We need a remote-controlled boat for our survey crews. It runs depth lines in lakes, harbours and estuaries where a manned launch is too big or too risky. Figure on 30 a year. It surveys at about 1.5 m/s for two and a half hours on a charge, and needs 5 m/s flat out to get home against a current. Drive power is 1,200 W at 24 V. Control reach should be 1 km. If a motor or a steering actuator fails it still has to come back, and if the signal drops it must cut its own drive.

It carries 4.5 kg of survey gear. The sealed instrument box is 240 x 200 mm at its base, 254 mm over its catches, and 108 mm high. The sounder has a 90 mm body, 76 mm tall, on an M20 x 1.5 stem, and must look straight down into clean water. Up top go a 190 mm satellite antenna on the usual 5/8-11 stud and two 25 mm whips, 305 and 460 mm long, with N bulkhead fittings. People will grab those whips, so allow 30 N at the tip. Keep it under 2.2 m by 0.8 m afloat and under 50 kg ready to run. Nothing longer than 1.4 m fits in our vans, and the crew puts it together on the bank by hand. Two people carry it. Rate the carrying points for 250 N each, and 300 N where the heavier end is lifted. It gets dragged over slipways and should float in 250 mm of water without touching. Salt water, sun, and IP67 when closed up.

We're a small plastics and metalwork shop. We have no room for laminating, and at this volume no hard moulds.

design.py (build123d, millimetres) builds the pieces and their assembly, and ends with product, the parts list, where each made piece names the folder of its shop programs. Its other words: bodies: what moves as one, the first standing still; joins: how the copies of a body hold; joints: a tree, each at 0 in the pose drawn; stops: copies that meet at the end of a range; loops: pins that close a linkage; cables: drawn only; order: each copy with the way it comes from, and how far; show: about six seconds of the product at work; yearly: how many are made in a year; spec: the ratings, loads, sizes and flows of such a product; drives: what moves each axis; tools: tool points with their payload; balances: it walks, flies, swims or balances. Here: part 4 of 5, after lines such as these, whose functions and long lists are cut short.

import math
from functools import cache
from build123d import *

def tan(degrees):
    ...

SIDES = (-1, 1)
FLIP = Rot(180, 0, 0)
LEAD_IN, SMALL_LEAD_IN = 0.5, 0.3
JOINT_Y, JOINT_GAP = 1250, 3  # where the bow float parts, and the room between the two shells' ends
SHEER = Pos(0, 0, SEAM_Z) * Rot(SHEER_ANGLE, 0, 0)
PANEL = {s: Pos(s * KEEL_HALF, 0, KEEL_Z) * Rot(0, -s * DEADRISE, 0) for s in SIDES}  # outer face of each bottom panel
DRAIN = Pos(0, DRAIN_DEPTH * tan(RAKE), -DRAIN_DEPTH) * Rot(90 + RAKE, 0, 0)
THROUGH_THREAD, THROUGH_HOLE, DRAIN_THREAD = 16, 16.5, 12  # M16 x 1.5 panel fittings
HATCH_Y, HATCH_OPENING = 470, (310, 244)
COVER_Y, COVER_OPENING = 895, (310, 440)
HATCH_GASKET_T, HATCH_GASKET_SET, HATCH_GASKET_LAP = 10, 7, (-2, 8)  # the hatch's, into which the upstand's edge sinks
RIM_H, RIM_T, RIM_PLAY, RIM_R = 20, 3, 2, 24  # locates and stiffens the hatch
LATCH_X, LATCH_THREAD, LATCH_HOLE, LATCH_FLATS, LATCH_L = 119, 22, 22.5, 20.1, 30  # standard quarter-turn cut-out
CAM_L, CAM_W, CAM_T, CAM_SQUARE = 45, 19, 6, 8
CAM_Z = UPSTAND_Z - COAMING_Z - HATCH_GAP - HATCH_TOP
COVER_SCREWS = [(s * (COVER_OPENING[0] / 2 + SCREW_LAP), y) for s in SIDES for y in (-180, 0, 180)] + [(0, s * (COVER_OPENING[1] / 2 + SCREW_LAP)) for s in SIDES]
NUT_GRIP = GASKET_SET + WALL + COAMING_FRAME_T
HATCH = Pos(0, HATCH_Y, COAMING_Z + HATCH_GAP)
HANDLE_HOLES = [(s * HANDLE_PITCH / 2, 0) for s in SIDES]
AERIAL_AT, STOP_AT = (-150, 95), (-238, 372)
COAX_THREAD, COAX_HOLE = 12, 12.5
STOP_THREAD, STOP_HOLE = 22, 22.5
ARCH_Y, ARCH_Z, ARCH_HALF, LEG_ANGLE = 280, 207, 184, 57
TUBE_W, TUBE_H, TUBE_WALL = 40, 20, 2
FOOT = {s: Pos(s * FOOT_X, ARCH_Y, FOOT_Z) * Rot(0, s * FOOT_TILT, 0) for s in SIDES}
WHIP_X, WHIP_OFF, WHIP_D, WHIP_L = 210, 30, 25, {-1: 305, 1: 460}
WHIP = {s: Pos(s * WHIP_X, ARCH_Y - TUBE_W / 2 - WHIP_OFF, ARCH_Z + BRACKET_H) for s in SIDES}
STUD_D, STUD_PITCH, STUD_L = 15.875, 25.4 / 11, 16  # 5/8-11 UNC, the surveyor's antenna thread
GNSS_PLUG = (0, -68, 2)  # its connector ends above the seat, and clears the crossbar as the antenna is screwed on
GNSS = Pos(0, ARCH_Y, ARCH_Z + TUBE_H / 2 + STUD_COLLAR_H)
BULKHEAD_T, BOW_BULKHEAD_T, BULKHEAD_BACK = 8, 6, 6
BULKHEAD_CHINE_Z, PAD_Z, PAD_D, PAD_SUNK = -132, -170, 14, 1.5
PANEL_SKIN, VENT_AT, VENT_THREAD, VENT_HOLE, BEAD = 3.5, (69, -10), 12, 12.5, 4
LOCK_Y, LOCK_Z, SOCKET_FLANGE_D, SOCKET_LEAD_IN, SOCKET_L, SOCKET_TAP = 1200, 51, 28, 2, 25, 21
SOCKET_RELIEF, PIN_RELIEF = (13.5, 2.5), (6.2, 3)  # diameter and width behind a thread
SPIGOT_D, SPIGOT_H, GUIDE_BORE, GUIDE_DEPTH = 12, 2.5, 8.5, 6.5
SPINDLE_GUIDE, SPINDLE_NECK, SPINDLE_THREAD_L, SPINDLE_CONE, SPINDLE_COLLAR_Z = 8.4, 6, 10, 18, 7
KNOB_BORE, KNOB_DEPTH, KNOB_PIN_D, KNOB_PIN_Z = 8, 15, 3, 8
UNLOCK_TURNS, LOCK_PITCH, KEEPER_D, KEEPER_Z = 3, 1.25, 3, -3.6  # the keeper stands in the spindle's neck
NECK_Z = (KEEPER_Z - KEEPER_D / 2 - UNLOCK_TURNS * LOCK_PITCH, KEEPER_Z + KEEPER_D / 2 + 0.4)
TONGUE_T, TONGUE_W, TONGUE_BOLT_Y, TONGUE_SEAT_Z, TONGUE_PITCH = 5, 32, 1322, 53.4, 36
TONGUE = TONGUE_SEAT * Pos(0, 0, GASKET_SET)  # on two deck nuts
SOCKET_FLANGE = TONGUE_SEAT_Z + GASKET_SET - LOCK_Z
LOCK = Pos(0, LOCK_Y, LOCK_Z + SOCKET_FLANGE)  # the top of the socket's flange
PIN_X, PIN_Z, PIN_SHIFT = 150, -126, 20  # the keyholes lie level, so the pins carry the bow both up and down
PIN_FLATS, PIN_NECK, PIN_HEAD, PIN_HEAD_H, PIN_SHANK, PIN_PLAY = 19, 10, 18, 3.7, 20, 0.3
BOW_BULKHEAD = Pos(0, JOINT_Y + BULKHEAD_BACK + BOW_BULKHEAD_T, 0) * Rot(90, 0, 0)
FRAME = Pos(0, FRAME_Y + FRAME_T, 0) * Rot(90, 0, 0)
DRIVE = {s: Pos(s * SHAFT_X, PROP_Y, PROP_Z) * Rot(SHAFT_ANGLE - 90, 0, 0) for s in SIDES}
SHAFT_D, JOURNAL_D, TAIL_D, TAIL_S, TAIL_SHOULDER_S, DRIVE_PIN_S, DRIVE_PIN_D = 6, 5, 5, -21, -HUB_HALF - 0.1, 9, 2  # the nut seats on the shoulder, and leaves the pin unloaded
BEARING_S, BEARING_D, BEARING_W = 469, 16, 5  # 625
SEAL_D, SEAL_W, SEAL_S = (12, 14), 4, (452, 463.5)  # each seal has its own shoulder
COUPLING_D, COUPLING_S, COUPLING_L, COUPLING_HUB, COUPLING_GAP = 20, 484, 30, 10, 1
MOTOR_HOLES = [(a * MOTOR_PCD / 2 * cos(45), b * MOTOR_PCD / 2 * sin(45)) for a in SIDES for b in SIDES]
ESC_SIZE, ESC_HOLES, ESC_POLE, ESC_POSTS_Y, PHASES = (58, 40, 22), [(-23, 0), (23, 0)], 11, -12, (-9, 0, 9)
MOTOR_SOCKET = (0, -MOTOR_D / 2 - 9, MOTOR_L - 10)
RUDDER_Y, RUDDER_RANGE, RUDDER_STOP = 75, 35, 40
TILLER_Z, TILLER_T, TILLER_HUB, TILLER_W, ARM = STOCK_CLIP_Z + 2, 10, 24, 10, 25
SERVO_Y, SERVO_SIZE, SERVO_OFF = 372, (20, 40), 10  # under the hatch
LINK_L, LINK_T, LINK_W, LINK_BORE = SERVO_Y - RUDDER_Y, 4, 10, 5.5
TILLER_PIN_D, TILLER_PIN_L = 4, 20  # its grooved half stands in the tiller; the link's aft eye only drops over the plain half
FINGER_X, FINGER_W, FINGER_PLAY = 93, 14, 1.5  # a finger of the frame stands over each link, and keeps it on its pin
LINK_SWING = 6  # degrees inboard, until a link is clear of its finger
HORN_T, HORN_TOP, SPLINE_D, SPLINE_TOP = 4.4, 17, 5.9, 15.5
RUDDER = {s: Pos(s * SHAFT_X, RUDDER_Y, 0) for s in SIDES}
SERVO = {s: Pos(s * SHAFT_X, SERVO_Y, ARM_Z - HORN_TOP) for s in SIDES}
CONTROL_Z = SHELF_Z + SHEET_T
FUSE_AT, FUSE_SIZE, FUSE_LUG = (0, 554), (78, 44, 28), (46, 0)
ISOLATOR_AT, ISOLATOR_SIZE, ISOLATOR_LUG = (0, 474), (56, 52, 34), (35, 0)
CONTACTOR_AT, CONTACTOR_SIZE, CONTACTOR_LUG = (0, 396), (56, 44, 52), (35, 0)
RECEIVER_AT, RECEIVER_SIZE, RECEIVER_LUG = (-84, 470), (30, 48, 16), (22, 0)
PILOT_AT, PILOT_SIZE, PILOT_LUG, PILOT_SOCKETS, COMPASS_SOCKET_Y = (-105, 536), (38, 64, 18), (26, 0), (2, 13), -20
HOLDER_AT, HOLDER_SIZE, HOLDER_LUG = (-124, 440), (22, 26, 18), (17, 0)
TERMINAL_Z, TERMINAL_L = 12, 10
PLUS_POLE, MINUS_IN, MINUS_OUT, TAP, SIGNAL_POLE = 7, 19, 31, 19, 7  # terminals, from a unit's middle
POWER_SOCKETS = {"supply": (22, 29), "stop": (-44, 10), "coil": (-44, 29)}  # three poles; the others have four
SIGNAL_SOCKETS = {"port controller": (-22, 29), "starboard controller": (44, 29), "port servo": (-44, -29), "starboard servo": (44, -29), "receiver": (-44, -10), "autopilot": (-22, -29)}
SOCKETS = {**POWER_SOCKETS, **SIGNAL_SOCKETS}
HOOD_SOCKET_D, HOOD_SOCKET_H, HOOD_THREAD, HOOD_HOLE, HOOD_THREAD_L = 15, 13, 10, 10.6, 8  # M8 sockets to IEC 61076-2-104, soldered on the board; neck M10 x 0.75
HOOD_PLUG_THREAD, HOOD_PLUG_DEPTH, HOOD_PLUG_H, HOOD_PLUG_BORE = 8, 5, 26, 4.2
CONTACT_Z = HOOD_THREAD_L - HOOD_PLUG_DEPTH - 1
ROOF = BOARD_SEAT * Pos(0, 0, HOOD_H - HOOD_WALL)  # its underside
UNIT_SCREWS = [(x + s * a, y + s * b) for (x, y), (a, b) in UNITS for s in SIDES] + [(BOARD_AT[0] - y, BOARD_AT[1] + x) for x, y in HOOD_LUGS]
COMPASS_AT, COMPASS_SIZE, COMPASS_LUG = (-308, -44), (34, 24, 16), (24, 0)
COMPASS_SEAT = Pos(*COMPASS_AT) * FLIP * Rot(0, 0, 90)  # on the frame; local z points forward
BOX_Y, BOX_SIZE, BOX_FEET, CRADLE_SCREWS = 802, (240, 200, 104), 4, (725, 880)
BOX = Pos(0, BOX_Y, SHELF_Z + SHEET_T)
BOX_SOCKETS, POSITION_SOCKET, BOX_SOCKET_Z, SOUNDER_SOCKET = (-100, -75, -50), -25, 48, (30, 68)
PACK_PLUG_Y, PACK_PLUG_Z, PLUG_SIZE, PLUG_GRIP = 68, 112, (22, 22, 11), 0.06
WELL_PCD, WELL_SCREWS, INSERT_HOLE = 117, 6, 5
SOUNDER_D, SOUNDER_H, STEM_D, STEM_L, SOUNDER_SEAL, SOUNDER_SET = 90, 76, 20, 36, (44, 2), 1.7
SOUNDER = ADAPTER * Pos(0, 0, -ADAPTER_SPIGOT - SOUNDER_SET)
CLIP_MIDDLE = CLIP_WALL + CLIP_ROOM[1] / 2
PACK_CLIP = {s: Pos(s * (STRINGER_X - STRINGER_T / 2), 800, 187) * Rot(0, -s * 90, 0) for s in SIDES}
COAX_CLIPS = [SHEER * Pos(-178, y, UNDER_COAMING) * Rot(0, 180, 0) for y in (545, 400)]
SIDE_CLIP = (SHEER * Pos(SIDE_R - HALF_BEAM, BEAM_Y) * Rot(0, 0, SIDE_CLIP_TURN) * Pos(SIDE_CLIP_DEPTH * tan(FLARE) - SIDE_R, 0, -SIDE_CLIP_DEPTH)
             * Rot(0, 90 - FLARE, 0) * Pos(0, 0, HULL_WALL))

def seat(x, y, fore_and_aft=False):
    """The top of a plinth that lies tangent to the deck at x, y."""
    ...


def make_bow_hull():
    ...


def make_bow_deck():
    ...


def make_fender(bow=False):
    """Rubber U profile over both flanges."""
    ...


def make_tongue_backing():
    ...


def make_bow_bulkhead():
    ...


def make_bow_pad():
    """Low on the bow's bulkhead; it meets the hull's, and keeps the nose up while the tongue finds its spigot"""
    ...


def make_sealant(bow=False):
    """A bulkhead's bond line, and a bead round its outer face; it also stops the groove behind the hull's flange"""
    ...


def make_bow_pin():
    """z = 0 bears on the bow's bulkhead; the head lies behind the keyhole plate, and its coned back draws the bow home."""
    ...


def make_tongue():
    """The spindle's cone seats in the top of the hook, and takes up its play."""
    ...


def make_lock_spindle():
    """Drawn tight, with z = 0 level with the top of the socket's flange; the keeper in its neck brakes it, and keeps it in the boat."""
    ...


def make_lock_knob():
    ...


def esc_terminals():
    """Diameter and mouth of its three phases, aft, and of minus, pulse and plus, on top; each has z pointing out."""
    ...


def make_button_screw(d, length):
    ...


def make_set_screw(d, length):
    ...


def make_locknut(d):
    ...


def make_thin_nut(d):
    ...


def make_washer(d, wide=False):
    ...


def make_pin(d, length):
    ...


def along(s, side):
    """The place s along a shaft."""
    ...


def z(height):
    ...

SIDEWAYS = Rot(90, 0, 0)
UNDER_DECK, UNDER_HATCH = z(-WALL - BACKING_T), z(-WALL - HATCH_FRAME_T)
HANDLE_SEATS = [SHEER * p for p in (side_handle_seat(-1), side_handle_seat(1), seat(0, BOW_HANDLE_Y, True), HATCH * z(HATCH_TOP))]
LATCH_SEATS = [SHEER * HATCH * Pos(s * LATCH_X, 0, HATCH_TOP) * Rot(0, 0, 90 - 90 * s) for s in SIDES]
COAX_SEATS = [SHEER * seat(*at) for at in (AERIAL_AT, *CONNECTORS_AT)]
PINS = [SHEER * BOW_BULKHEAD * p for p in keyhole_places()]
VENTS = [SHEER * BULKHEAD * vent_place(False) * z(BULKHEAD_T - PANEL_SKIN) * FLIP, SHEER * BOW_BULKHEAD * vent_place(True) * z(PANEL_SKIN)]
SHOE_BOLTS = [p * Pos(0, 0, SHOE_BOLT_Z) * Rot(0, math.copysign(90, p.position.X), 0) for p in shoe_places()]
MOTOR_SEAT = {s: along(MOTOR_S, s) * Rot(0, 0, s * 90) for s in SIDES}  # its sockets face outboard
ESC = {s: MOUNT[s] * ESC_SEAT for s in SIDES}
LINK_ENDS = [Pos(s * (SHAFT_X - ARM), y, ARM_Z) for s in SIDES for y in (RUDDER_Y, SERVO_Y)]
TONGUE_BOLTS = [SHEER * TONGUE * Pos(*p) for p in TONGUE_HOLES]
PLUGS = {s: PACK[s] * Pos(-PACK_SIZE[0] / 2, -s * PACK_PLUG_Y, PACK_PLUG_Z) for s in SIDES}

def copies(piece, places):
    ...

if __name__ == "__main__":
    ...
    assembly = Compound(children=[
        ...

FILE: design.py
        SHEER * LOCK * z(-SOCKET_FLANGE) * UNDER_DECK * FLIP * make_thin_nut(16),  # Socket nut-1
        SHEER * LOCK * z(KEEPER_Z) * SIDEWAYS * z(SPINDLE_NECK / 2 + 10) * make_set_screw(KEEPER_D, 10),  # Keeper screw-1
        SHEER * LOCK * make_lock_spindle(),  # Lock spindle-1
        SHEER * LOCK * z(SPINDLE_COLLAR_Z) * make_lock_knob(),  # Lock knob-1
        SHEER * LOCK * z(SPINDLE_COLLAR_Z + KNOB_PIN_Z) * SIDEWAYS * z(-7) * make_pin(KNOB_PIN_D, 14),  # Knob pin-1
        SHEER * make_bow_hull(),  # Bow hull-1
        SHEER * make_bow_deck(),  # Bow deck-1
        SHEER * make_fender(True),  # Bow fender-1
        SHEER * BOW_BULKHEAD * make_bow_bulkhead(),  # Bow bulkhead-1
        SHEER * BOW_BULKHEAD * z(BOW_BULKHEAD_T) * make_sealant(True),  # Bow sealant-1
        *copies(make_bow_pin(), [p * z(BOW_BULKHEAD_T) for p in PINS]),  # Bow pin
        SHEER * BOW_BULKHEAD * Pos(0, PAD_Z, BOW_BULKHEAD_T - PAD_SUNK) * make_bow_pad(),  # Bow pad-1
        *copies(make_washer(8, True), [p * FLIP for p in PINS]),  # Pin washer
        *copies(make_locknut(8), [p * z(-2) * FLIP for p in PINS]),  # Pin nut
        SHEER * TONGUE * make_tongue(),  # Tongue-1
        SHEER * TONGUE * z(-NUT_GRIP) * Rot(0, 0, 90) * make_tongue_backing(),  # Tongue backing-1
        *copies(make_button_screw(5, 12), [p * z(TONGUE_T) for p in TONGUE_BOLTS]),  # Tongue screw
    ])


# ---------------------------------------------------------------- Product

def xyz(v):
    return [round(c, 4) for c in v]


def point(place, *local):
    return (place * Pos(*local)).position if local else place.position


def way(place, *local):
    return xyz(point(place, *local) - place.position)


def lead(d, finish, *corners):
    """A cable in straight runs, with bends of four diameters' radius at its corners."""
    corners = [Vector(c) for c in corners]
    runs = [(b - a).normalized() for a, b in zip(corners, corners[1:])]
    stations = [(corners[0], runs[0])]
    for corner, before, after in zip(corners[1:], runs, runs[1:]):
        back = 4 * d * tan(before.get_angle(after) / 2)
        stations += [(corner - before * back, before), (corner + after * back, after)]
    stations.append((corners[-1], runs[-1]))
    kept = [s for s, following in zip(stations, stations[1:]) if (following[0] - s[0]).length > 1] + stations[-1:]
    return {"d": d, "finish": finish, "through": [["hull", xyz(p), xyz(run)] for p, run in kept]}


def terminal(at, size, x, end):
    """The mouth of a terminal on a unit's forward (end = 1) or aft face."""
    return Vector(at[0] + x, at[1] + end * (size[1] / 2 + TERMINAL_L), CONTROL_Z + TERMINAL_Z)


def power_leads():
    level, red, black, leads = CONTROL_Z + TERMINAL_Z, "red rubber", "black rubber", []
    chain = [(FUSE_AT, FUSE_SIZE), (ISOLATOR_AT, ISOLATOR_SIZE), (CONTACTOR_AT, CONTACTOR_SIZE)]
    for s in SIDES:
        plug, clip = point(PLUGS[s], -PLUG_SIZE[0], 0, 0), point(PACK_CLIP[s], 0, 0, CLIP_MIDDLE)
        for finish, pole, k in ((red, s * PLUS_POLE, -1), (black, s * MINUS_IN, 1)):
            x, y, low = s * (25 + 11 * k), plug.Y + 5 * k, clip.Z + 2.7 * k
            leads.append(lead(5, finish, (plug.X, y, plug.Z), (x, y, plug.Z), (x, y, low), (clip.X, clip.Y + 50, low), (clip.X, clip.Y - 50, low), (pole, 690, low), (pole, 645, level),
                              terminal(FUSE_AT, FUSE_SIZE, pole, 1)))
        leads += [lead(5, red, terminal(*a, s * PLUS_POLE, -1), terminal(*b, s * PLUS_POLE, 1)) for a, b in zip(chain, chain[1:])]
        mouths = [ESC[s] * mouth for _, mouth in esc_terminals()]
        a, b, (minus, _, plus) = terminal(*chain[-1], s * PLUS_POLE, -1), terminal(*chain[0], s * MINUS_OUT, 1), mouths[3:][::s]
        leads.append(lead(5, red, a, a - (0, 20, 0), a + (s * 40, -20, 0), (a.X + s * 40, b.Y, level), point(plus, 0, 0, 28), plus.position))
        leads.append(lead(5, black, b, b + (0, 16, 0), point(minus, 0, 0, 28), minus.position))
        for k, (mouth, x, finish) in enumerate(zip(mouths[:3][::-s], PHASES, ("blue rubber", "yellow rubber", "orange rubber"))):
            socket, run = MOTOR_SEAT[s] * Pos(*MOTOR_SOCKET) * Pos(-s * x, 0, 0), 18 + 5 * k
            leads.append(lead(4, finish, mouth.position, point(mouth, 0, 0, run), point(mouth, s * (44 + 14 * k), 0, run), point(socket, 0, -run, 0), socket.position))
    return leads


def to_board(d, name, *corners):
    """A lead that comes down into its plug on the board's cover."""
    plug = point(ROOF, *SOCKETS[name], HOOD_THREAD_L + HOOD_PLUG_H)
    return lead(d, "grey rubber", *corners, plug + (0, 0, 5 * d), point(ROOF, *SOCKETS[name], CONTACT_Z))


def rising(start, run, height):
    """The first corners of a lead that leaves a terminal along y, and rises."""
    return start, start + (0, run, 0), (start.X, start.Y + run, height)


def signal_leads():
    stop, aerial = SHEER * seat(*STOP_AT) * z(-34), COAX_SEATS[0] * z(-20)
    minus, plus, supply = (terminal(HOLDER_AT, HOLDER_SIZE, k * SIGNAL_POLE, 1) for k in (-1, 0, 1))
    coax, radio = (terminal(RECEIVER_AT, RECEIVER_SIZE, s * SIGNAL_POLE, -1) for s in SIDES)
    fix, pilot = (terminal(PILOT_AT, PILOT_SIZE, x, 1) for x in PILOT_SOCKETS)
    box = point(BOX, POSITION_SOCKET, -BOX_SIZE[1] / 2 - 18, BOX_SOCKET_Z)
    compass = SHEER * FRAME * COMPASS_SEAT * z(COMPASS_SIZE[2] + TERMINAL_L)
    heading = Vector(PILOT_AT[0] - PILOT_SIZE[0] / 2 - TERMINAL_L, PILOT_AT[1] + COMPASS_SOCKET_Y, CONTROL_Z + TERMINAL_Z)
    leads = [lead(3, "red rubber", *rising(terminal(ISOLATOR_AT, ISOLATOR_SIZE, -TAP, -1), -12, 240), *rising(plus, 13, 240)[::-1]),
             lead(2, "black rubber", *rising(terminal(FUSE_AT, FUSE_SIZE, -TAP, -1), -9, 234), *rising(minus, 24, 234)[::-1]),
             to_board(3, "supply", *rising(supply, 18, 256), (-50, 516, 272)),
             to_board(3, "coil", *rising(terminal(CONTACTOR_AT, CONTACTOR_SIZE, TAP, 1), 12, 270)),
             to_board(4, "receiver", *rising(radio, -17, 277), (112, 419, 277)),
             to_board(4, "autopilot", *rising(pilot, 17, 277), (90, 595, 277)),
             to_board(3, "stop", stop.position, point(stop, 0, 0, -22), (-200, 330, 240), (40, 330, 262), (88, 400, 268)),
             lead(3, "black rubber", *rising(coax, -13, 244), (-140, 326, 251), (-146, 300, 238), (AERIAL_AT[0], 160, 238), point(aerial, 0, 0, -24), aerial.position),
             lead(4, "grey rubber", *rising(fix, 24, 246), (box.X, 645, 250), box - (0, 22, 0), box),
             lead(3, "grey rubber", point(compass), point(compass, 0, 0, 25), *[point(SIDE_CLIP, 0, run, CLIP_MIDDLE) for run in (-30, 30)], heading - (160, 0, 0), heading)]
    for s, side, ways in ((-1, "port", [(0, 612, 258), (49, 570, 263), (49, 500, 264)]), (1, "starboard", [(73, 610, 268)])):
        pulse = ESC[s] * esc_terminals()[4][1]
        leads.append(to_board(2.5, f"{side} controller", pulse.position, point(pulse, 0, 0, 16), point(pulse, 0, -30, 30), *ways))
    for s, side, ways in ((-1, "port", [(100, 322, 244), (131, 420, 272)]), (1, "starboard", [(146, 420, 272), (146, 510, 273)])):
        leads.append(to_board(3.5, f"{side} servo", *rising(point(SERVO[s], 0, SERVO_OFF - SERVO_SIZE[1] / 2, -21), -26, 232), *ways))
    return leads


def survey_leads():
    black, leads = "black rubber", []
    for k, (x, connector) in enumerate(zip(BOX_SOCKETS, COAX_SEATS[1:])):
        start, end = point(BOX, x, -BOX_SIZE[1] / 2 - 18, BOX_SOCKET_Z), point(connector, 0, 0, -20)
        below = point(connector, 0, 0, -20 - (end.Z - start.Z + 2))
        fore, aft = (point(clip, 4.3 * (1 - k), run, CLIP_MIDDLE) for clip, run in zip(COAX_CLIPS, (50, -22)))
        leads.append(lead(4, black, start, (x, 660 - 8 * k, start.Z), fore, aft, (aft.X, 250 + 10 * k, below.Z), below, end))
    top = point(SOUNDER, 0, 0, STEM_L + 8)
    socket = point(BOX, SOUNDER_SOCKET[0], BOX_SIZE[1] / 2 + 18, SOUNDER_SOCKET[1])
    leads.append(lead(6, black, top, (top.X, top.Y, socket.Z), (socket.X, socket.Y + 30, socket.Z), socket))
    aft = ARCH_Y - TUBE_W / 2 - WHIP_OFF
    outside = [(WHIP[-1] * z(-46), [(-WHIP_X, aft, 122)], 92), (GNSS * Pos(*GNSS_PLUG), [(0, ARCH_Y + GNSS_PLUG[1], 192), (-192, 240, 192), (-198, 240, 122)], 90),
               (WHIP[1] * z(-46), [(WHIP_X, aft, 160), (140, 226, 112)], 102)]
    for (plug, corners, drop), connector in zip(outside, COAX_SEATS[1:]):
        leads.append(lead(5, black, point(SHEER * plug), *[point(SHEER, *c) for c in corners], point(connector, 0, 0, drop - 36), point(connector, 0, 0, 30)))
    return leads


def made(material, finish, **more):
    return {"material": material, "finish": finish, **more}


def bought(name, finish, material, grams, *threads, **more):
    return {"bought": name, "finish": finish, "material": material, "grams": grams, **({"threads": list(threads)} if threads else {}), **more}


def standard(name):
    return {"bought": name, "finish": "stainless steel"}


def thread(male, d, pitch, start, end, at=(0, 0)):
    return {"male": male, "d": d, "pitch": pitch, "from": [*at, start], "to": [*at, end]}


def each(name, *numbers):
    """Copies by number: each("Pin", 4) is Pin-1 to Pin-4, each("Pin", 3, 4) is Pin-3 and Pin-4."""
    first, last = numbers if len(numbers) == 2 else (1, numbers[0])
    return [f"{name}-{n}" for n in range(first, last + 1)]


def put(names, come_from=(0, 0, 1), travel=300, **more):
    return {"put": [names] if isinstance(names, str) else names, "from": list(come_from), "travel": travel, **more}


def first(name):
    return {"put": [name]}


def group(name, *steps):
    return {"group": name, "steps": list(steps)}


def up(place):
    return way(place, 0, 0, 1)


def down(place):
    return way(place, 0, 0, -1)


YELLOW, BLACK, STEEL, ALLOY = "#ecf320 plastic", "black plastic", "stainless steel", "aluminium"
SS, AL, AL_SHEET, POM = "stainless steel 316", "aluminium 6061-T6", "aluminium 5052-H32", "acetal (POM)"
MADE = {
    **dict.fromkeys(["Hull", "Deck", "Bow hull", "Bow deck", "Hatch"], made("ASA", YELLOW)),
    **dict.fromkeys(["Bulkhead", "Bow bulkhead"], made("ASA", YELLOW)),
    **dict.fromkeys(["Frame", "Stringer", "Well", "Bow pad"], made("ABS", "light grey plastic")),
    "Skid": made("HDPE", BLACK),
    **dict.fromkeys(["Port skeg", "Starboard skeg", "Port shaft log", "Starboard shaft log", "Rudder boss", "Skid shoe", "Guard", "Board cover"], made("PA12", "black paint")),  # sealed with epoxy paint
    **dict.fromkeys(["Stern tube", "Shaft", "Bearing housing", "Cooling plate", "Rudder tube", "Rudder retainer", "Rudder blade", "Rudder stock", "Keyhole plate", "Tongue", "Deck nut",
                     "Antenna stud"], made(SS, STEEL)),
    "Lock socket": made(SS, STEEL, threads=[thread(False, 8, LOCK_PITCH, -GUIDE_DEPTH, -SOCKET_TAP)]),
    "Lock spindle": made(SS, STEEL, threads=[thread(True, 8, LOCK_PITCH, NECK_Z[0], NECK_Z[0] - SPINDLE_THREAD_L)]),
    **dict.fromkeys(["Tail bush", "Middle bush", "Rudder bush", "Well adapter"], made(POM, "white plastic")),
    "Shaft liner": made("PTFE", "white plastic"),
    **dict.fromkeys(["Motor mount", "Coupling shroud", "Tiller", "Link", "Steering plate", "Servo bed", "Hatch frame"], made(AL, ALLOY)),
    **dict.fromkeys(["Control plate", "Battery tray", "Box cradle", "Coaming frame", "Upstand", "Hatch rim", "Handle backing", "Foot backing", "Tongue backing", "Socket backing"], made(AL_SHEET, ALLOY)),
    **dict.fromkeys(["Port bracket", "Starboard bracket"], made(AL_SHEET, "#85858d paint")),
    "Cover": made(AL_SHEET, "#f3f0ea paint"),
    **dict.fromkeys(["Crossbar", "Crossbar sleeve", "Arch leg"], made("aluminium 6063-T6", "black paint")),
    "Arch foot": made(AL, "black paint"),
    **dict.fromkeys(["Hatch gasket", "Cover gasket", "Board gasket"], made("foam", "black rubber")),  # closed-cell EPDM sponge
    "Bow pin": made(SS, STEEL, threads=[thread(True, 8, 1.25, -PIN_RELIEF[1], -PIN_SHANK)]),
    "Transducer seal": made("rubber EPDM", "black rubber"),
    "Control board": made("FR4", "green plastic"),
}
MOTOR = "brushless inrunner motor 50 x 80 with a smooth can for a cooling jacket, 24 V 600 W, 380 rpm/V"
SERVO_NAME = "waterproof servo 40 x 20, 6 V 2 A, 2.5 N m, metal gears"
COUPLING = "jaw coupling 20 x 30, bores 5 and 6, 3 N m"
LATCH = "stainless quarter-turn compression latch M22 with detent and adjustable grip, IP67, 1000 N"
DRAIN_NAME = "transom drain socket M16 with screw plug and seal"
PORT_WHIP, STARBOARD_WHIP, GNSS_NAME = "collinear antenna 2.4 GHz 6 dBi, N bulkhead", "collinear antenna 2.4 GHz 9 dBi, N bulkhead", "GNSS survey antenna 190 mm, 5/8-11"
FENDER_NAME = "EPDM fender profile U 14 x 15 for a 7.5 mm edge"
COUPLING_THREAD = {"male": False, "d": 3, "pitch": 0.5, "from": [0, -COUPLING_D / 2, COUPLING_HUB / 2], "to": [0, -SHAFT_D / 2, COUPLING_HUB / 2]}
BOUGHT = {
    "Fender": bought(FENDER_NAME + ", 3.2 m", "black rubber", "rubber EPDM", 440),
    "Bow fender": bought(FENDER_NAME + ", 1.7 m", "black rubber", "rubber EPDM", 240),
    "Handle": bought("nylon bridge handle 132 mm, M6 inserts", BLACK, "PA6-GF30", 70, *[thread(False, 6, 1, 0, 12, at) for at in HANDLE_HOLES]),
    "Drain socket": bought(DRAIN_NAME, BLACK, "PA6", 5, thread(True, THROUGH_THREAD, 1.5, 0, -15), thread(False, DRAIN_THREAD, 1.5, 3, -15)),
    "Drain plug": bought(DRAIN_NAME, BLACK, "PA6", 3, thread(True, DRAIN_THREAD, 1.5, 3, -10)),
    "Latch housing": bought(LATCH, "black paint", SS, 45, thread(True, LATCH_THREAD, 1.5, 0, -LATCH_L)),
    "Latch spindle": bought(LATCH, BLACK, SS, 32, thread(False, 6, 1, CAM_Z - CAM_T, CAM_Z - CAM_T + 14)),
    "Latch cam": bought("flat latch cam 45 x 19 x 6, square 8, A4", STEEL, SS, 42),
    "Vent": bought("membrane vent M12 x 1.5, IP68", BLACK, "PA6", 3, thread(True, VENT_THREAD, 1.5, 0, -10)),
    **{name: bought(f"polyurethane adhesive sealant, {ml} ml", "black rubber", "rubber", ml)
       for name, ml in (("Sealant", 45), ("Bow sealant", 40), ("Frame sealant", 10), ("Cooling sealant", 4), ("Upstand sealant", 19), ("Log bed", 13))},
    "Cable clip": bought("self-adhesive nylon cable clip 14 x 6", BLACK, "PA6", 1),
    "Lock knob": bought("star knob 32 mm with a plain stainless bush, bore 8, drilled for a cross pin", BLACK, "PA6-GF30", 18),
    "Knob pin": bought("centre-grooved pin ISO 8742 3 x 14, A4", STEEL, SS, 0.8),
    "Keeper screw": bought("set screw M3 x 10 with a nylon tip, A4", STEEL, SS, 0.4, thread(True, KEEPER_D, 0.5, 0, -10)),
    "Thumb screw": bought("knurled thumb screw DIN 464 M5 x 12, A4", STEEL, SS, 16, thread(True, 5, 0.8, 0, -12)),
    "Port antenna": bought(PORT_WHIP, "white plastic", "PVC", 100),
    "Port antenna cap": bought(PORT_WHIP, BLACK, "PVC", 5),
    "Port antenna base": bought(PORT_WHIP, "chrome", "brass C360", 45, thread(True, THROUGH_THREAD, 1.5, 0, -20)),
    "Starboard antenna": bought(STARBOARD_WHIP, "white plastic", "PVC", 150),
    "Starboard antenna cap": bought(STARBOARD_WHIP, BLACK, "PVC", 5),
    "Starboard antenna base": bought(STARBOARD_WHIP, "chrome", "brass C360", 45, thread(True, THROUGH_THREAD, 1.5, 0, -20)),
    "Positioning antenna base": bought(GNSS_NAME, "grey paint", "aluminium A380", 330, thread(False, STUD_D, STUD_PITCH, 0, STUD_L + 2)),
    "Positioning antenna dome": bought(GNSS_NAME, "white plastic", "ASA", 120),
    "Control aerial": bought("stub aerial 2.4 GHz on a conical foot, M12", BLACK, "TPU", 40, thread(True, COAX_THREAD, 1, 0, -14)),
    "Deck connector": bought("sealed TNC bulkhead connector M12 with plugs", "dark grey paint", "brass C360", 30, thread(True, COAX_THREAD, 1, 0, -14)),
    "Stop switch": bought("latching mushroom stop switch 22 mm, IP67, 24 V 4 A, normally closed", "dark grey plastic", "PA6", 60, thread(True, STOP_THREAD, 1.5, 0, -18)),
    "Switch nut": bought("panel nut M22 x 1.5", BLACK, "PA6", 3, thread(False, STOP_THREAD, 1.5, 0, 5)),
    "Latch nut": bought("panel nut M22 x 1.5, A4", STEEL, SS, 12, thread(False, LATCH_THREAD, 1.5, 0, 5)),
    "Port propeller": bought("three-blade propeller 70 x 55, left hand, 6 mm bore", STEEL, SS, 52),
    "Starboard propeller": bought("three-blade propeller 70 x 55, right hand, 6 mm bore", STEEL, SS, 52),
    **{name: bought(f"shaft seal 6 x {d} x 4, FKM", "brown rubber", "rubber FKM", 1) for name, d in zip(("Lip seal", "Inner lip seal"), SEAL_D)},
    "Grease nipple": bought("grease nipple DIN 71412 A M6 x 1, A4", STEEL, SS, 3, thread(True, 6, 1, 0, -5.5)),
    "Relief valve": bought("grease relief valve M6 x 1, opens at 0.2 bar, A4", STEEL, SS, 4, thread(True, 6, 1, 0, -5.5)),
    "Support ring": bought("support ring DIN 988 S 10 x 16 x 1.2, A4", STEEL, SS, 1.2),
    "Drive pin": bought("centre-grooved pin ISO 8742 2 x 14, A4", STEEL, SS, 0.35),
    "Shim": bought("shim washer 5 x 8 x 0.5, A4", STEEL, SS, 0.1),
    "Bearing spacer": bought("spacer 5 x 8 x 4, A4", STEEL, SS, 1),
    "Circlip": bought("internal circlip DIN 472 16 x 1, A4", STEEL, "stainless spring steel 301", 0.6, flexible=True),

    "Shaft hub": bought(COUPLING, ALLOY, AL, 9, {**COUPLING_THREAD, "to": [0, -JOURNAL_D / 2, COUPLING_HUB / 2]}),
    "Motor hub": bought(COUPLING, ALLOY, AL, 9, COUPLING_THREAD),
    "Coupling spider": bought(COUPLING, "red plastic", "TPU", 2),
    "Motor stator": bought(MOTOR, "dark blue paint", AL, 470, *[thread(False, 4, 0.7, 0, 8, at) for at in MOTOR_HOLES]),
    "Motor rotor": bought(MOTOR, STEEL, "stainless steel 420", 170),
    "Servo": bought(SERVO_NAME, BLACK, "PA6-GF30", 62),
    "Servo output": bought(SERVO_NAME, STEEL, "stainless steel 420", 3, thread(False, 3, 0.5, SPLINE_TOP, SPLINE_TOP - 6)),
    "Servo horn": bought("servo horn 25 mm, 25 teeth, M3", "red paint", AL, 3, thread(False, 3, 0.5, HORN_TOP, HORN_TOP - HORN_T, (0, ARM))),
    "Stop post": bought("shoulder screw ISO 7379 6 x 16, M5, A2", STEEL, "stainless steel 304", 7, thread(True, 5, 0.8, 0, -9.5)),
    "Link screw": bought("shoulder screw ISO 7379 4 x 5, M3, A2", STEEL, "stainless steel 304", 2, thread(True, 3, 0.5, 0, -6)),
    "Link bush": bought("flanged polymer plain bush 4 x 5.5 x 4, for dry running", "dark grey plastic", "PA6", 0.1),
    "Tiller pin": bought("half-length grooved pin ISO 8741 4 x 20, A4", STEEL, SS, 2),
    "Skeg washer": bought("washer ISO 7093 M5, A4", STEEL, SS, 1.5),
    "Pin washer": bought("washer ISO 7093 M8, A4", STEEL, SS, 6),
    "Speed controller": bought("potted reversible sensorless speed controller 24 V 60 A, for a cold plate", "dark grey paint", AL, 120),
    "Fuse block": bought("fuse block 32 V with two separate MIDI fuses 50 A and a minus bar", BLACK, "PA6-GF30 V0", 170),
    "Fuse holder": bought("two-way blade fuse holder 32 V with two fuses 5 A and a minus terminal", BLACK, "PA6-GF30 V0", 24),
    "Main switch": bought("two-pole battery main switch 32 V, 2 x 100 A", "red plastic", "PC V0", 190),
    "Contactor": bought("two-pole contactor 2 x 80 A, coil 24 V 0.2 A", BLACK, "PA6-GF30 V0", 260),
    **{f"{name} socket": bought(f"board socket M8, {poles} poles, rear mounting, with its seal, IP67, 30 V 3 A", "chrome", "brass C360", 8, thread(True, HOOD_THREAD, 0.75, 0, HOOD_THREAD_L),
                                thread(False, HOOD_PLUG_THREAD, 1, HOOD_THREAD_L, CONTACT_Z)) for name, poles in (("Power", 3), ("Board", 4))},
    **{f"{name} plug": bought(f"moulded cable plug M8, {poles} poles, IP67, 30 V 3 A", BLACK, "TPU", 5, thread(True, HOOD_PLUG_THREAD, 1, 0, -HOOD_PLUG_DEPTH))
       for name, poles in (("Power", 3), ("Board", 4))},
    "Board socket nut": bought("panel nut M10 x 0.75", "chrome", "brass C360", 1.4, thread(False, HOOD_THREAD, 0.75, 0, 2.5)),
    "Light pipe": bought("panel light pipe 5 x 13", "clear", "PC", 0.4),
    "Receiver": bought("control receiver 2.4 GHz 5 V, with telemetry", BLACK, "ABS", 25),
    "Autopilot": bought("autopilot 5 V with inertial sensors, a CAN port for a remote compass and an isolated NMEA port for the position", "orange plastic", "ABS", 60),
    "Compass": bought("potted three-axis remote compass 5 V, CAN, IP67", BLACK, "ABS", 20),
    "Battery pack": bought("NiMH battery pack 24 V 10 Ah, 20 D cells, with 80 A fuse and thermal cut-out", "dark green plastic", "PVC", 3400),
    "Battery plug": bought("two-pole plug XT90, 90 A", "yellow plastic", "PA6", 15),
    "Battery strap": bought("webbing strap 25 mm with cam buckle, 0.5 m", "black fabric", "fabric", 30),
    "Box strap": bought("webbing strap 25 mm with cam buckle, 0.8 m", "black fabric", "fabric", 36),
    "Instrument box": bought("sealed survey unit: echo sounder, RTK receiver with NMEA port, logger, data radio and battery", "dark grey plastic", "PP", 3200),
    "Transducer": bought("echo sounder transducer 33/200 kHz, stem M20 x 1.5", BLACK, "PVC", 1100, thread(True, STEM_D, 1.5, 6, STEM_L)),
}
# Machine screws without a locknut are set with a threadlocker that spares plastics; thumb screws carry a locking patch.
# The stern tubes are packed with waterproof grease NLGI 00 as their shafts go in, and again at the yearly service. The nipple feeds only the room between the
# seals: every ten hours, slowly, until grease shows at the relief valve, which keeps the seals under 0.3 bar.
STANDARD = {
    "TAPPING 4.2x16": ["Skeg screw"], "TAPPING 3.5x16": ["Steering plate screw", "Bed screw", "Control plate screw", "Tray screw"],
    "ISO7089 M5": ["Tail washer", "Bracket washer", "Keyhole washer"],
    "ISO4035 M16x1.5": ["Drain nut", "Antenna nut", "Socket nut"], "ISO4035 M12x1": ["Connector nut"], "ISO4035 M12x1.5": ["Vent nut"], "ISO4035 M20x1.5": ["Transducer nut"],
    "ISO10511 M4": ["Guard nut"], "ISO7040 M5": ["Tail nut", "Foot nut", "Bracket nut", "Keyhole nut", "Skid nut"], "ISO7040 M8": ["Pin nut"],
    "BEARING 625": ["Bearing outer ring", "Bearing inner ring"], "DIN6799 4": ["E-clip"], "DIN6799 6": ["Stock clip"],
    "ISO4026 M3x6": ["Coupling screw"],
    "ISO4762 M3x6": ["Servo screw"], "ISO4762 M4x12": ["Motor screw"], "ISO4762 M4x20": ["Well screw"], "ISO4762 M4x30": ["Controller screw"], "ISO4762 M5x55": ["Bracket screw"],
    "ISO7380 M3x6": ["Horn screw"], "ISO7380 M4x8": ["Shroud screw"], "ISO7380 M4x10": ["Unit screw", "Mount screw", "Retainer screw", "Compass screw"],
    "ISO7380 M4x20": ["Guard screw"], "ISO7380 M5x12": ["Tongue screw"], "ISO7380 M5x20": ["Foot screw", "Keyhole screw"], "ISO7380 M5x30": ["Skid screw"],
    "ISO7380 M6x10": ["Cam screw"], "ISO7380 M6x16": ["Handle screw"], "ISO7380 M8x12": ["Stud screw"],
    "CLINCH M4": ["Unit nut"],
}
PIECES = {
    **{name: {"folder": name.lower().replace(" ", "_"), **piece} for name, piece in MADE.items()},
    **BOUGHT,
    **{name: standard(size) for size, names in STANDARD.items() for name in names},
    **{name: {"bought": f"ORING {size}", "material": "rubber FKM"} for name, size in (("Rudder O-ring", "8x1.5"), ("Tube O-ring", "13x2"), ("Well O-ring", "95x3"))},
    "Cover washer": {"bought": "NYLON M5"}, "Well insert": {"bought": "INSERT M4x8"}, "Boss insert": {"bought": "INSERT M4x8"}, "Compass insert": {"bought": "INSERT M4x6"},
}

HANDS = [(1, -1, "port", "Port"), (2, 1, "starboard", "Starboard")]
ABOVE, BELOW, AHEAD, ASTERN = up(SHEER), down(SHEER), way(SHEER, 0, 1, 0), way(SHEER, 0, -1, 0)
FORWARD, AFT = up(DRIVE[1]), down(DRIVE[1])
BODIES, JOINS, JOINTS, LOOPS, DRIVES = {"hull": ["Hull-1"]}, [], [], [], []
for n, s, side, Side in HANDS:
    BODIES[f"{side} screw"] = [f"{name}-{n}" for name in ("Shaft", "Shim", "Bearing inner ring", "Bearing spacer", "E-clip", "Drive pin", "Tail washer", "Tail nut", "Shaft hub", "Coupling spider", "Motor hub",
                                                           "Coupling screw", "Motor rotor")] + [f"Coupling screw-{n + 2}", f"{Side} propeller-1"]
    BODIES[f"{side} rudder"] = [f"{name}-{n}" for name in ("Rudder stock", "Rudder blade", "Stock clip", "Tiller", "Tiller pin")]
    BODIES[f"{side} horn"] = [f"Servo output-{n}", f"Servo horn-{n}", f"Horn screw-{n}", f"Link screw-{n}"]
    BODIES[f"{side} link"] = [f"Link-{n}", *each("Link bush", 2 * n - 1, 2 * n)]
    BODIES[f"{side} latch"] = [f"Latch spindle-{n}", f"Latch cam-{n}", f"Cam screw-{n}"]
    JOINTS += [
        {"name": f"{side} screw", "type": "hinge", "on": "hull", "moves": f"{side} screw", "at": xyz(point(along(BEARING_S, s))), "axis": FORWARD},
        {"name": f"{side} rudder", "type": "hinge", "on": "hull", "moves": f"{side} rudder", "at": xyz(point(RUDDER[s], 0, 0, TILLER_Z)), "axis": [0, 0, 1], "range": [-RUDDER_RANGE, RUDDER_RANGE]},
        {"name": f"{side} horn", "type": "hinge", "on": "hull", "moves": f"{side} horn", "at": xyz(point(SERVO[s], 0, 0, 8)), "axis": [0, 0, 1]},
        {"name": f"{side} link", "type": "hinge", "on": f"{side} rudder", "moves": f"{side} link", "at": xyz(point(LINK_ENDS[2 * n - 2], 0, 0, 2)), "axis": [0, 0, 1]},
    ]
    LOOPS.append({"between": [f"{side} link", f"{side} horn"], "at": xyz(point(LINK_ENDS[2 * n - 1], 0, 0, 2)), "axis": [0, 0, 1]})
    DRIVES += [{"joint": f"{side} screw", "by": [f"Motor stator-{n}", f"Motor rotor-{n}"], "rated": 0.6, "peak": 1.2, "speed": 8000 * 6, "brake": False},
               {"joint": f"{side} rudder", "by": [f"Servo-{n}", f"Servo output-{n}"], "rated": 1, "peak": 2.5, "speed": 300, "brake": False}]
    JOINS += [[a, "Hull-1", "glue"] for a in (f"Stringer-{n}", f"Rudder boss-{n}", *each("Skid shoe", 3 * n - 2, 3 * n))]
    JOINS += [[f"{Side} {a}-1", b, "glue"] for a, b in (("skeg", "Hull-1"), ("skeg", f"Stern tube-{n}"), ("shaft log", f"Stern tube-{n}"))]  # epoxy
    JOINS += [[f"Log bed-{n}", b, "glue"] for b in ("Hull-1", f"{Side} shaft log-1")]
    JOINS += [[f"Bearing housing-{n}", f"Stern tube-{n}", "glue"], [f"Rudder boss-{n}", "Steering plate-1", "glue"], [f"Stringer-{n}", "Bulkhead-1", "glue"],
              [f"Cable clip-{n}", f"Stringer-{n}", "glue"], [f"Cable clip-{n + 2}", "Coaming frame-1", "glue"],
              [f"Circlip-{n}", f"Bearing housing-{n}", "snap"], [f"E-clip-{n}", f"Shaft-{n}", "snap"], [f"Stock clip-{n}", f"Rudder stock-{n}", "snap"],
              [f"Tail bush-{n}", f"Stern tube-{n}", "press"],
              [f"Rudder blade-{n}", f"Rudder stock-{n}", "weld"], [f"Arch leg-{n}", "Crossbar-1", "weld"], [f"Arch leg-{n}", f"Arch foot-{n}", "weld"],  # TIG
              [f"Battery strap-{n}", f"Battery pack-{n}", "tie"], [f"Battery strap-{n}", "Battery tray-1", "tie"]]  # buckled, not knotted
    # Light fits that a hand pushes home, drawn at their nominal size; the clips take the thrust
    JOINS += [[f"Bearing outer ring-{n}", f"Bearing housing-{n}", "press"], [f"Bearing inner ring-{n}", f"Shaft-{n}", "press"]]
    JOINS += [[f"Drive pin-{n}", f"Shaft-{n}", "press"], [f"Tiller pin-{n}", f"Tiller-{n}", "press"]]  # each grips by its three ridges, which aren't drawn
    JOINS += [[f"Battery plug-{n}", f"Battery pack-{n}", "press"]]  # held by its sprung contacts, and pulled out by hand
    JOINS += [[f"{seal}-{n}", f"Bearing housing-{n}", "press"] for seal in ("Lip seal", "Inner lip seal")]
    JOINS += [[bush, f"Rudder tube-{n}", "press"] for bush in each("Rudder bush", 2 * n - 1, 2 * n)]
    JOINS += [[bush, f"Link-{n}", "press"] for bush in each("Link bush", 2 * n - 1, 2 * n)]  # oversize as bought, and drawn as fitted
    JOINS += [[insert, f"Rudder boss-{n}", "press"] for insert in each("Boss insert", 2 * n - 1, 2 * n)]  # knurled, and melted in
BODIES["hatch"] = ["Hatch-1", "Hatch rim-1", "Hatch gasket-1", "Handle-4", "Hatch frame-1", *each("Handle screw", 7, 8), *each("Latch housing", 2), *each("Latch nut", 2)]
BODIES["lock knob"] = ["Lock spindle-1", "Lock knob-1", "Knob pin-1"]
JOINS += [["Knob pin-1", "Lock spindle-1", "press"]]  # it grips by its three ridges, which aren't drawn
COVER_NUTS, TONGUE_NUTS = each("Deck nut", len(COVER_SCREWS)), each("Deck nut", len(COVER_SCREWS) + 1, len(COVER_SCREWS) + 2)
BODIES["bow"] = ["Bow hull-1", "Bow deck-1", "Bow fender-1", "Bow bulkhead-1", "Bow sealant-1", "Bow pad-1", "Vent-2", "Vent nut-2", "Tongue-1", "Tongue backing-1", "Handle-3", "Handle backing-3",
                 *TONGUE_NUTS, *each("Handle screw", 5, 6), *[c for name in ("Bow pin", "Pin washer", "Pin nut", "Tongue screw") for c in each(name, 2)]]
UNLOCKED = UNLOCK_TURNS * 360  # the cone is clear of the tongue
JOINTS += [
    # The hatch comes right off; the range ends where its rim leaves the opening
    {"name": "hatch", "type": "slide", "on": "hull", "moves": "hatch", "at": xyz(point(SHEER * HATCH)), "axis": ABOVE, "range": [0, RIM_H - HATCH_GASKET_SET - LEAD_IN], "lifts_off": True,
     "holds_by": "hand", "after": {"port latch": 90, "starboard latch": 90}},
    # A latch lowers its cam 4 mm before it swings it aside; only the swing is listed
    *[{"name": f"{side} latch", "type": "hinge", "on": "hatch", "moves": f"{side} latch", "at": xyz(point(LATCH_SEATS[n - 1])), "axis": ABOVE, "range": [0, 90],
       "holds_by": [f"Latch spindle-{n}", f"Latch housing-{n}"]} for n, s, side, Side in HANDS],
    {"name": "lock knob", "type": "screw", "on": "hull", "moves": "lock knob", "at": xyz(point(SHEER, 0, LOCK_Y, LOCK_Z)), "axis": ABOVE, "pitch": LOCK_PITCH, "range": [0, UNLOCKED]},
    # The bow is pushed to starboard until the pins stand in their keyholes' eyes, then drawn forward; only the first move is listed
    {"name": "bow", "type": "slide", "on": "hull", "moves": "bow", "at": xyz(point(SHEER, 0, JOINT_Y, PIN_Z)), "axis": [1, 0, 0], "range": [0, PIN_SHIFT], "after": {"lock knob": UNLOCKED}},
]
# Methacrylate adhesive on the shells and what is bonded into them, contact adhesive on fenders and gaskets
JOINS += [[a, b, "glue"] for a, b in (
    ("Deck-1", "Hull-1"), ("Fender-1", "Hull-1"), ("Fender-1", "Deck-1"), ("Bulkhead-1", "Hull-1"), ("Frame-1", "Hull-1"), ("Socket backing-1", "Deck-1"), ("Board gasket-1", "Control plate-1"),
    ("Light pipe-1", "Board cover-1"), ("Well-1", "Hull-1"), ("Coaming frame-1", "Deck-1"), ("Hatch gasket-1", "Hatch frame-1"), ("Cover gasket-1", "Cover-1"), ("Cable clip-5", "Hull-1"),
    ("Bow deck-1", "Bow hull-1"), ("Bow fender-1", "Bow hull-1"), ("Bow fender-1", "Bow deck-1"), ("Bow bulkhead-1", "Bow hull-1"), ("Bow pad-1", "Bow bulkhead-1"),
    ("Tongue backing-1", "Bow deck-1"), ("Vent nut-2", "Bow bulkhead-1"), *[(f"Pin washer-{n}", b) for n in (1, 2) for b in ("Bow bulkhead-1", f"Pin nut-{n}")],
    *[(nut, b) for nut in COVER_NUTS for b in ("Deck-1", "Coaming frame-1")], *[(nut, b) for nut in TONGUE_NUTS for b in ("Bow deck-1", "Tongue backing-1")])]
JOINS += [[nut, "Control plate-1", "press"] for nut in each("Unit nut", len(UNIT_SCREWS))]
JOINS += [[insert, b, "press"] for name, count, b in (("Well insert", WELL_SCREWS, "Well-1"), ("Compass insert", 2, "Frame-1")) for insert in each(name, count)]  # knurled, and melted in
BOARD_SOCKETS = each("Power socket", len(POWER_SOCKETS)) + each("Board socket", len(SIGNAL_SOCKETS))
JOINS += [[socket, "Control board-1", "solder"] for socket in BOARD_SOCKETS]  # soldered while a spare cover holds them in line
JOINS += [["Upstand-1", "Coaming frame-1", "weld"], ["Hatch rim-1", "Hatch frame-1", "weld"]]  # TIG stitches, on the side away from the gasket
JOINS += [[crush, "Crossbar-1", "weld"] for crush in each("Crossbar sleeve", 4)]  # dressed flush
# What passes through the skin is bedded in polyurethane adhesive sealant
BEDDED = {"Hull-1": ["Drain socket-1", "Sealant-1", "Frame sealant-1", *each("Cooling sealant", 2), *each("Skeg washer", 4)], "Frame-1": ["Frame sealant-1"],
          "Bulkhead-1": ["Sealant-1", "Vent-1", *each("Keyhole plate", 2)],
          "Bow hull-1": ["Bow sealant-1"], "Bow bulkhead-1": ["Bow sealant-1", "Vent-2", *each("Bow pin", 2)], "Bow deck-1": ["Bow sealant-1", "Handle-3", "Handle backing-3"],
          "Deck-1": [*each("Arch foot", 2), *each("Handle", 2), *each("Handle backing", 2), *each("Foot backing", 2), *each("Deck connector", 3), "Control aerial-1", "Stop switch-1",
                     "Lock socket-1", "Sealant-1", "Frame sealant-1", "Upstand sealant-1"], "Upstand-1": ["Upstand sealant-1"],
          "Hatch-1": ["Hatch frame-1", "Handle-4", *each("Latch housing", 2)], "Hatch frame-1": each("Handle screw", 7, 8),
          **{f"Skeg washer-{n}": [f"Skeg screw-{n}"] for n in (1, 2, 3, 4)}, **{f"Cooling plate-{n}": [f"Cooling sealant-{n}", *each("Mount screw", 4 * n - 3, 4 * n)] for n in (1, 2)},
          **{f"Handle backing-{n}": each("Handle screw", 2 * n - 1, 2 * n) for n in (1, 2, 3)},
          **{f"Arch foot-{n}": each("Foot screw", 2 * n - 1, 2 * n) for n in (1, 2)}, **{f"Keyhole plate-{n}": each("Keyhole screw", 4 * n - 3, 4 * n) for n in (1, 2)}}
JOINS += [[fitting, seating, "glue"] for seating, fittings in BEDDED.items() for fitting in fittings]
JOINS += [["Box strap-1", "Box cradle-1", "tie"]]  # buckled over the box, not knotted


def handle_steps(n, backing=None):
    place = HANDLE_SEATS[n - 1]
    return [put(f"Handle-{n}", up(place), 60), put(backing or f"Handle backing-{n}", down(place), 80), put(each("Handle screw", 2 * n - 1, 2 * n), down(place), 80)]


def from_above(names, come_from, travel):
    """Lowered into the hull, then pushed home."""
    return {"put": [names] if isinstance(names, str) else names, "path": [xyz(Vector(come_from) * travel), [0, 0, 250]]}


def stern_gear_steps(n, s, side, Side):
    """Skeg, log, stern tube, shaft, motor, guard, screw and skid of one side."""
    inward, outward, square, athwart = up(PANEL[s]), down(PANEL[s]), way(DRIVE[s], 0, -1, 0), up(SHOE_BOLTS[3 * n - 1])
    two, three, four = (2 * n - 1, 2 * n), (3 * n - 2, 3 * n), (4 * n - 3, 4 * n)
    liners, bushes = each("Shaft liner", *three), each("Middle bush", *two)
    return [
        put(f"{Side} skeg-1", outward, 140), put(each("Skeg washer", *two), inward), put(each("Skeg screw", *two), inward),
        # The stern tube goes through log and skeg while the log's bed is wet, so that the log sets in line with the skeg.
        {"put": [f"Log bed-{n}"], "in_place": "poured"}, put(f"{Side} shaft log-1", ABOVE),
        group(f"{side} stern tube", first(f"Bearing housing-{n}"), put(f"Lip seal-{n}", FORWARD, 30), put(f"Inner lip seal-{n}", FORWARD, 30), put(f"Grease nipple-{n}", square, 15),
              put(f"Relief valve-{n}", (1, 0, 0), 15), put(f"Stern tube-{n}", AFT, 25)),
        from_above(f"@{side} stern tube", FORWARD, 430),
        *[put(name, AFT, 500) for name in (liners[2], bushes[1], liners[1], bushes[0], liners[0])], put(f"Tail bush-{n}", AFT, 50),
        group(f"{side} shaft", first(f"Shaft-{n}"), put(f"Drive pin-{n}", square, 20)),
        put(f"@{side} shaft", AFT, 540),
        from_above(f"Support ring-{n}", FORWARD, 35), from_above(f"Shim-{n}", FORWARD, 35), from_above([f"Bearing outer ring-{n}", f"Bearing inner ring-{n}"], FORWARD, 35),
        from_above(f"Circlip-{n}", FORWARD, 30), from_above(f"Bearing spacer-{n}", FORWARD, 30), put(f"E-clip-{n}", square, 30),
        from_above(f"Shaft hub-{n}", FORWARD, 15), put(f"Coupling screw-{n}", square, 30), from_above(f"Coupling spider-{n}", FORWARD, 15),
        # The motor goes home while the plate's bed is wet, so that the mount sets in line with it.
        {"put": [f"Cooling sealant-{n}"], "in_place": "poured"}, put(f"Cooling plate-{n}", outward, 40), from_above(f"Motor mount-{n}", inward, 12), put(each("Mount screw", *four), outward, 40),
        group(f"{side} motor", {"put": [f"Motor stator-{n}", f"Motor rotor-{n}"]}, put(f"Coupling shroud-{n}", AFT, 40), put(each("Motor screw", *four), AFT, 70),
              put(f"Motor hub-{n}", AFT, 60), put(f"Coupling screw-{n + 2}", square, 30)),
        from_above(f"@{side} motor", FORWARD, 120), put(f"Shroud screw-{n}", square, 30),
        put(f"Speed controller-{n}", up(ESC[s]), 60), put(each("Controller screw", *two), up(ESC[s]), 60), from_above(f"Cable clip-{n}", (-s, 0, 0), 10),
        put(f"Guard-{n}", AFT, 80), put(f"Guard screw-{n}", (s, 0, 0), 30), put(f"Guard nut-{n}", (-s, 0, 0), 15),
        put(f"{Side} propeller-1", AFT, 60), put(f"Tail washer-{n}", AFT, 30), put(f"Tail nut-{n}", AFT, 30),
        put(each("Skid shoe", *three), outward, 40), put(f"Skid-{n}", outward, 60), put(each("Skid screw", *three), athwart, 40), put(each("Skid nut", *three), xyz(-Vector(athwart)), 15),
        group(f"{side} boss", first(f"Rudder boss-{n}"), put(each("Boss insert", *two), (0, 0, -1), 20)), put(f"@{side} boss"),
    ]


def rudder_steps(n, s, side, Side):
    """The rudder goes in, and comes out again, from below, with its tube, bushes and seals; its tiller stays in the boat."""
    below, two = (0, 0, -1), (2 * n - 1, 2 * n)
    return [group(f"{side} blade", first(f"Rudder blade-{n}"), put(f"Rudder stock-{n}", travel=70)),
            group(f"{side} rudder", first(f"Rudder tube-{n}"), put(f"Tube O-ring-{n}", below, 30), put(f"Rudder O-ring-{2 * n - 1}", below, 20), put(f"Rudder retainer-{n}", below, 20),
                  put(f"Rudder bush-{2 * n - 1}", below, 20), put(f"Rudder O-ring-{2 * n}", travel=20), put(f"Rudder bush-{2 * n}", travel=20),
                  put(f"@{side} blade", below, 130), put(f"Stock clip-{n}", (0, -1, 0), 20)),
            put(f"@{side} rudder", below, 130), put(each("Retainer screw", *two), below, 110),
            group(f"{side} tiller", first(f"Tiller-{n}"), put(f"Tiller pin-{n}", travel=20)), put(f"@{side} tiller", travel=60), put(each("Stop post", 3 * n - 2, 3 * n), travel=60),
            group(f"{side} servo", first(f"Servo bed-{n}"), put([f"Servo-{n}", f"Servo output-{n}"], travel=40), put(each("Servo screw", 4 * n - 3, 4 * n), travel=30),
                  put(f"Servo horn-{n}", travel=20), put(f"Horn screw-{n}", travel=20)),
            put(f"@{side} servo", travel=100), put(each("Bed screw", *two), travel=100)]


def link_steps(n, s, side, Side):
    """With the deck on: the link is passed aft through the frame, dropped over its tiller's pin, swung under the frame's finger and screwed to the horn."""
    swing = {"at": xyz(point(LINK_ENDS[2 * n - 2])), "axis": [0, 0, 1], "angle": s * LINK_SWING}
    out = [[0, 0, TILLER_PIN_L - TILLER_T + 1], [-s * FINGER_W, 0, 0], [0, COVER_Y - RUDDER_Y - LINK_L / 2, 0], [0, 0, 200]]
    return [group(f"{side} link", first(f"Link-{n}"), put(each("Link bush", 2 * n - 1, 2 * n), (0, 0, -1), 15)),
            {"put": [f"@{side} link"], "turn": swing, "path": out}, put(f"Link screw-{n}", travel=150)]


def vent_steps(n):
    return [put(f"Vent-{n}", up(VENTS[n - 1]), 20), put(f"Vent nut-{n}", down(VENTS[n - 1]), 20)]


ORDER = [
    first("Hull-1"),
    put(["Drain socket-1", "Drain plug-1"], up(SHEER * DRAIN), 30), put("Drain nut-1", down(SHEER * DRAIN), 20),
    put(each("Stringer", 2)),
    group("well", first("Well-1"), put(each("Well insert", WELL_SCREWS), travel=20)), put("@well"),
    group("bulkhead", first("Bulkhead-1"), put(each("Keyhole plate", 2), AHEAD, 20), put(each("Keyhole screw", 8), AHEAD, 30),
          put(each("Keyhole washer", 8), ASTERN, 20), put(each("Keyhole nut", 8), ASTERN, 20), *vent_steps(1)),
    put("@bulkhead", ABOVE),
    *[step for hand in HANDS for step in stern_gear_steps(*hand)],
    put("Steering plate-1", travel=120), put(each("Steering plate screw", 4), travel=100),
    *[step for hand in HANDS for step in rudder_steps(*hand)],
    group("frame", first("Frame-1"), put(each("Compass insert", 2), AHEAD, 20), put("Compass-1", AHEAD, 20), put(each("Compass screw", 2), AHEAD, 30)),
    put("@frame", ABOVE), from_above("Cable clip-5", up(SIDE_CLIP), 30),
    group("arch", first("Crossbar-1"), put(each("Crossbar sleeve", 4), ASTERN, 50), put("Arch leg-1", (-1, 0, 0), 30), put("Arch leg-2", (1, 0, 0), 30), put(each("Arch foot", 2), BELOW, 30),
          put(["Port bracket-1", "Starboard bracket-1"], ASTERN, 30), put(each("Bracket screw", 4), ASTERN, 70), put(each("Bracket washer", 4), AHEAD, 20),
          put(each("Bracket nut", 4), AHEAD, 20), put("Antenna stud-1", ABOVE, 20), put("Stud screw-1", BELOW, 40)),
    group("coaming", first("Coaming frame-1"), put("Upstand-1", ABOVE, 30)),
    group("deck", first("Deck-1"), put("@coaming", BELOW, 80), {"put": ["Upstand sealant-1"], "in_place": "poured"},  # laid with a gun
          put([*COVER_NUTS, *each("Cable clip", 3, 4)], BELOW, 80), *handle_steps(1), *handle_steps(2),
          *[step for k, name in enumerate(["Control aerial-1", *each("Deck connector", 3)])
            for step in (put(name, up(COAX_SEATS[k]), 30), put(f"Connector nut-{k + 1}", down(COAX_SEATS[k]), 50))],
          put("Stop switch-1", up(SHEER * seat(*STOP_AT)), 50), put("Switch nut-1", down(SHEER * seat(*STOP_AT)), 50),
          put("Lock socket-1", ABOVE, 30), put("Socket backing-1", BELOW, 60), put("Socket nut-1", BELOW, 60), put("@arch", ABOVE, 100),
          *[step for n, s, side, Side in HANDS for step in (put(f"Foot backing-{n}", down(SHEER * FOOT[s]), 40), put(each("Foot screw", 2 * n - 1, 2 * n), up(SHEER * FOOT[s]), 30),
                                                            put(each("Foot nut", 2 * n - 1, 2 * n), down(SHEER * FOOT[s]), 40))]),
    put("@deck", ABOVE, 120), {"put": ["Sealant-1", "Frame sealant-1"], "in_place": "poured"},  # laid with a gun
    {"put": ["Fender-1"], "in_place": "wound"},  # pushed on over the flanges, once round
    *[step for hand in HANDS for step in link_steps(*hand)],
    # The controls go in, and come out again, by the hatch; trays, sounder, packs and box by the cover's opening.
    group("board", first("Control board-1"), put(BOARD_SOCKETS, travel=20)),
    group("board cover", first("Board cover-1"), put("Light pipe-1", travel=30), put("@board", (0, 0, -1), 40), put(each("Board socket nut", len(SOCKETS)), travel=20)),
    group("controls", first("Control plate-1"), put(each("Unit nut", len(UNIT_SCREWS)), (0, 0, -1), 10), put("Board gasket-1", travel=30), put("@board cover", travel=60),
          put(["Fuse block-1", "Fuse holder-1", "Main switch-1", "Contactor-1", "Receiver-1", "Autopilot-1"], travel=60), put(each("Unit screw", len(UNIT_SCREWS)), travel=70)),
    put("@controls", travel=200), put(each("Control plate screw", 4), travel=150),
    put(each("Power plug", len(POWER_SOCKETS)) + each("Board plug", len(SIGNAL_SOCKETS)), travel=150),
    group("hatch frame", first("Hatch frame-1"), put("Hatch rim-1", BELOW, 20), put("Hatch gasket-1", BELOW, 30)),
    group("hatch", first("Hatch-1"), *handle_steps(4, "@hatch frame"), put(["Latch housing-1", "Latch spindle-1"], ABOVE, 40),
          put(["Latch housing-2", "Latch spindle-2"], ABOVE, 40), put(each("Latch nut", 2), BELOW, 40)),
    put("@hatch", ABOVE, 60),
    # The cams go on at the bench, and are turned shut once the hatch is down; here they are put in shut
    *[{"put": [f"{name}-{n}"], "path": [xyz(Vector(BELOW) * 14), [-s * 30, 0, 0], [0, COVER_Y - HATCH_Y, 0], [0, 0, 200]]} for name in ("Latch cam", "Cam screw") for n, s, side, Side in HANDS],
    put("Battery tray-1"), put("Box cradle-1"), put(each("Tray screw", 8)),
    group("sounder", first("Well adapter-1"), put("Well O-ring-1", (0, 0, -1), 20), put("Transducer seal-1", (0, 0, -1), 20), put("Transducer-1", (0, 0, -1), 70), put("Transducer nut-1", travel=40)),
    put("@sounder"), put(each("Well screw", WELL_SCREWS), travel=150),
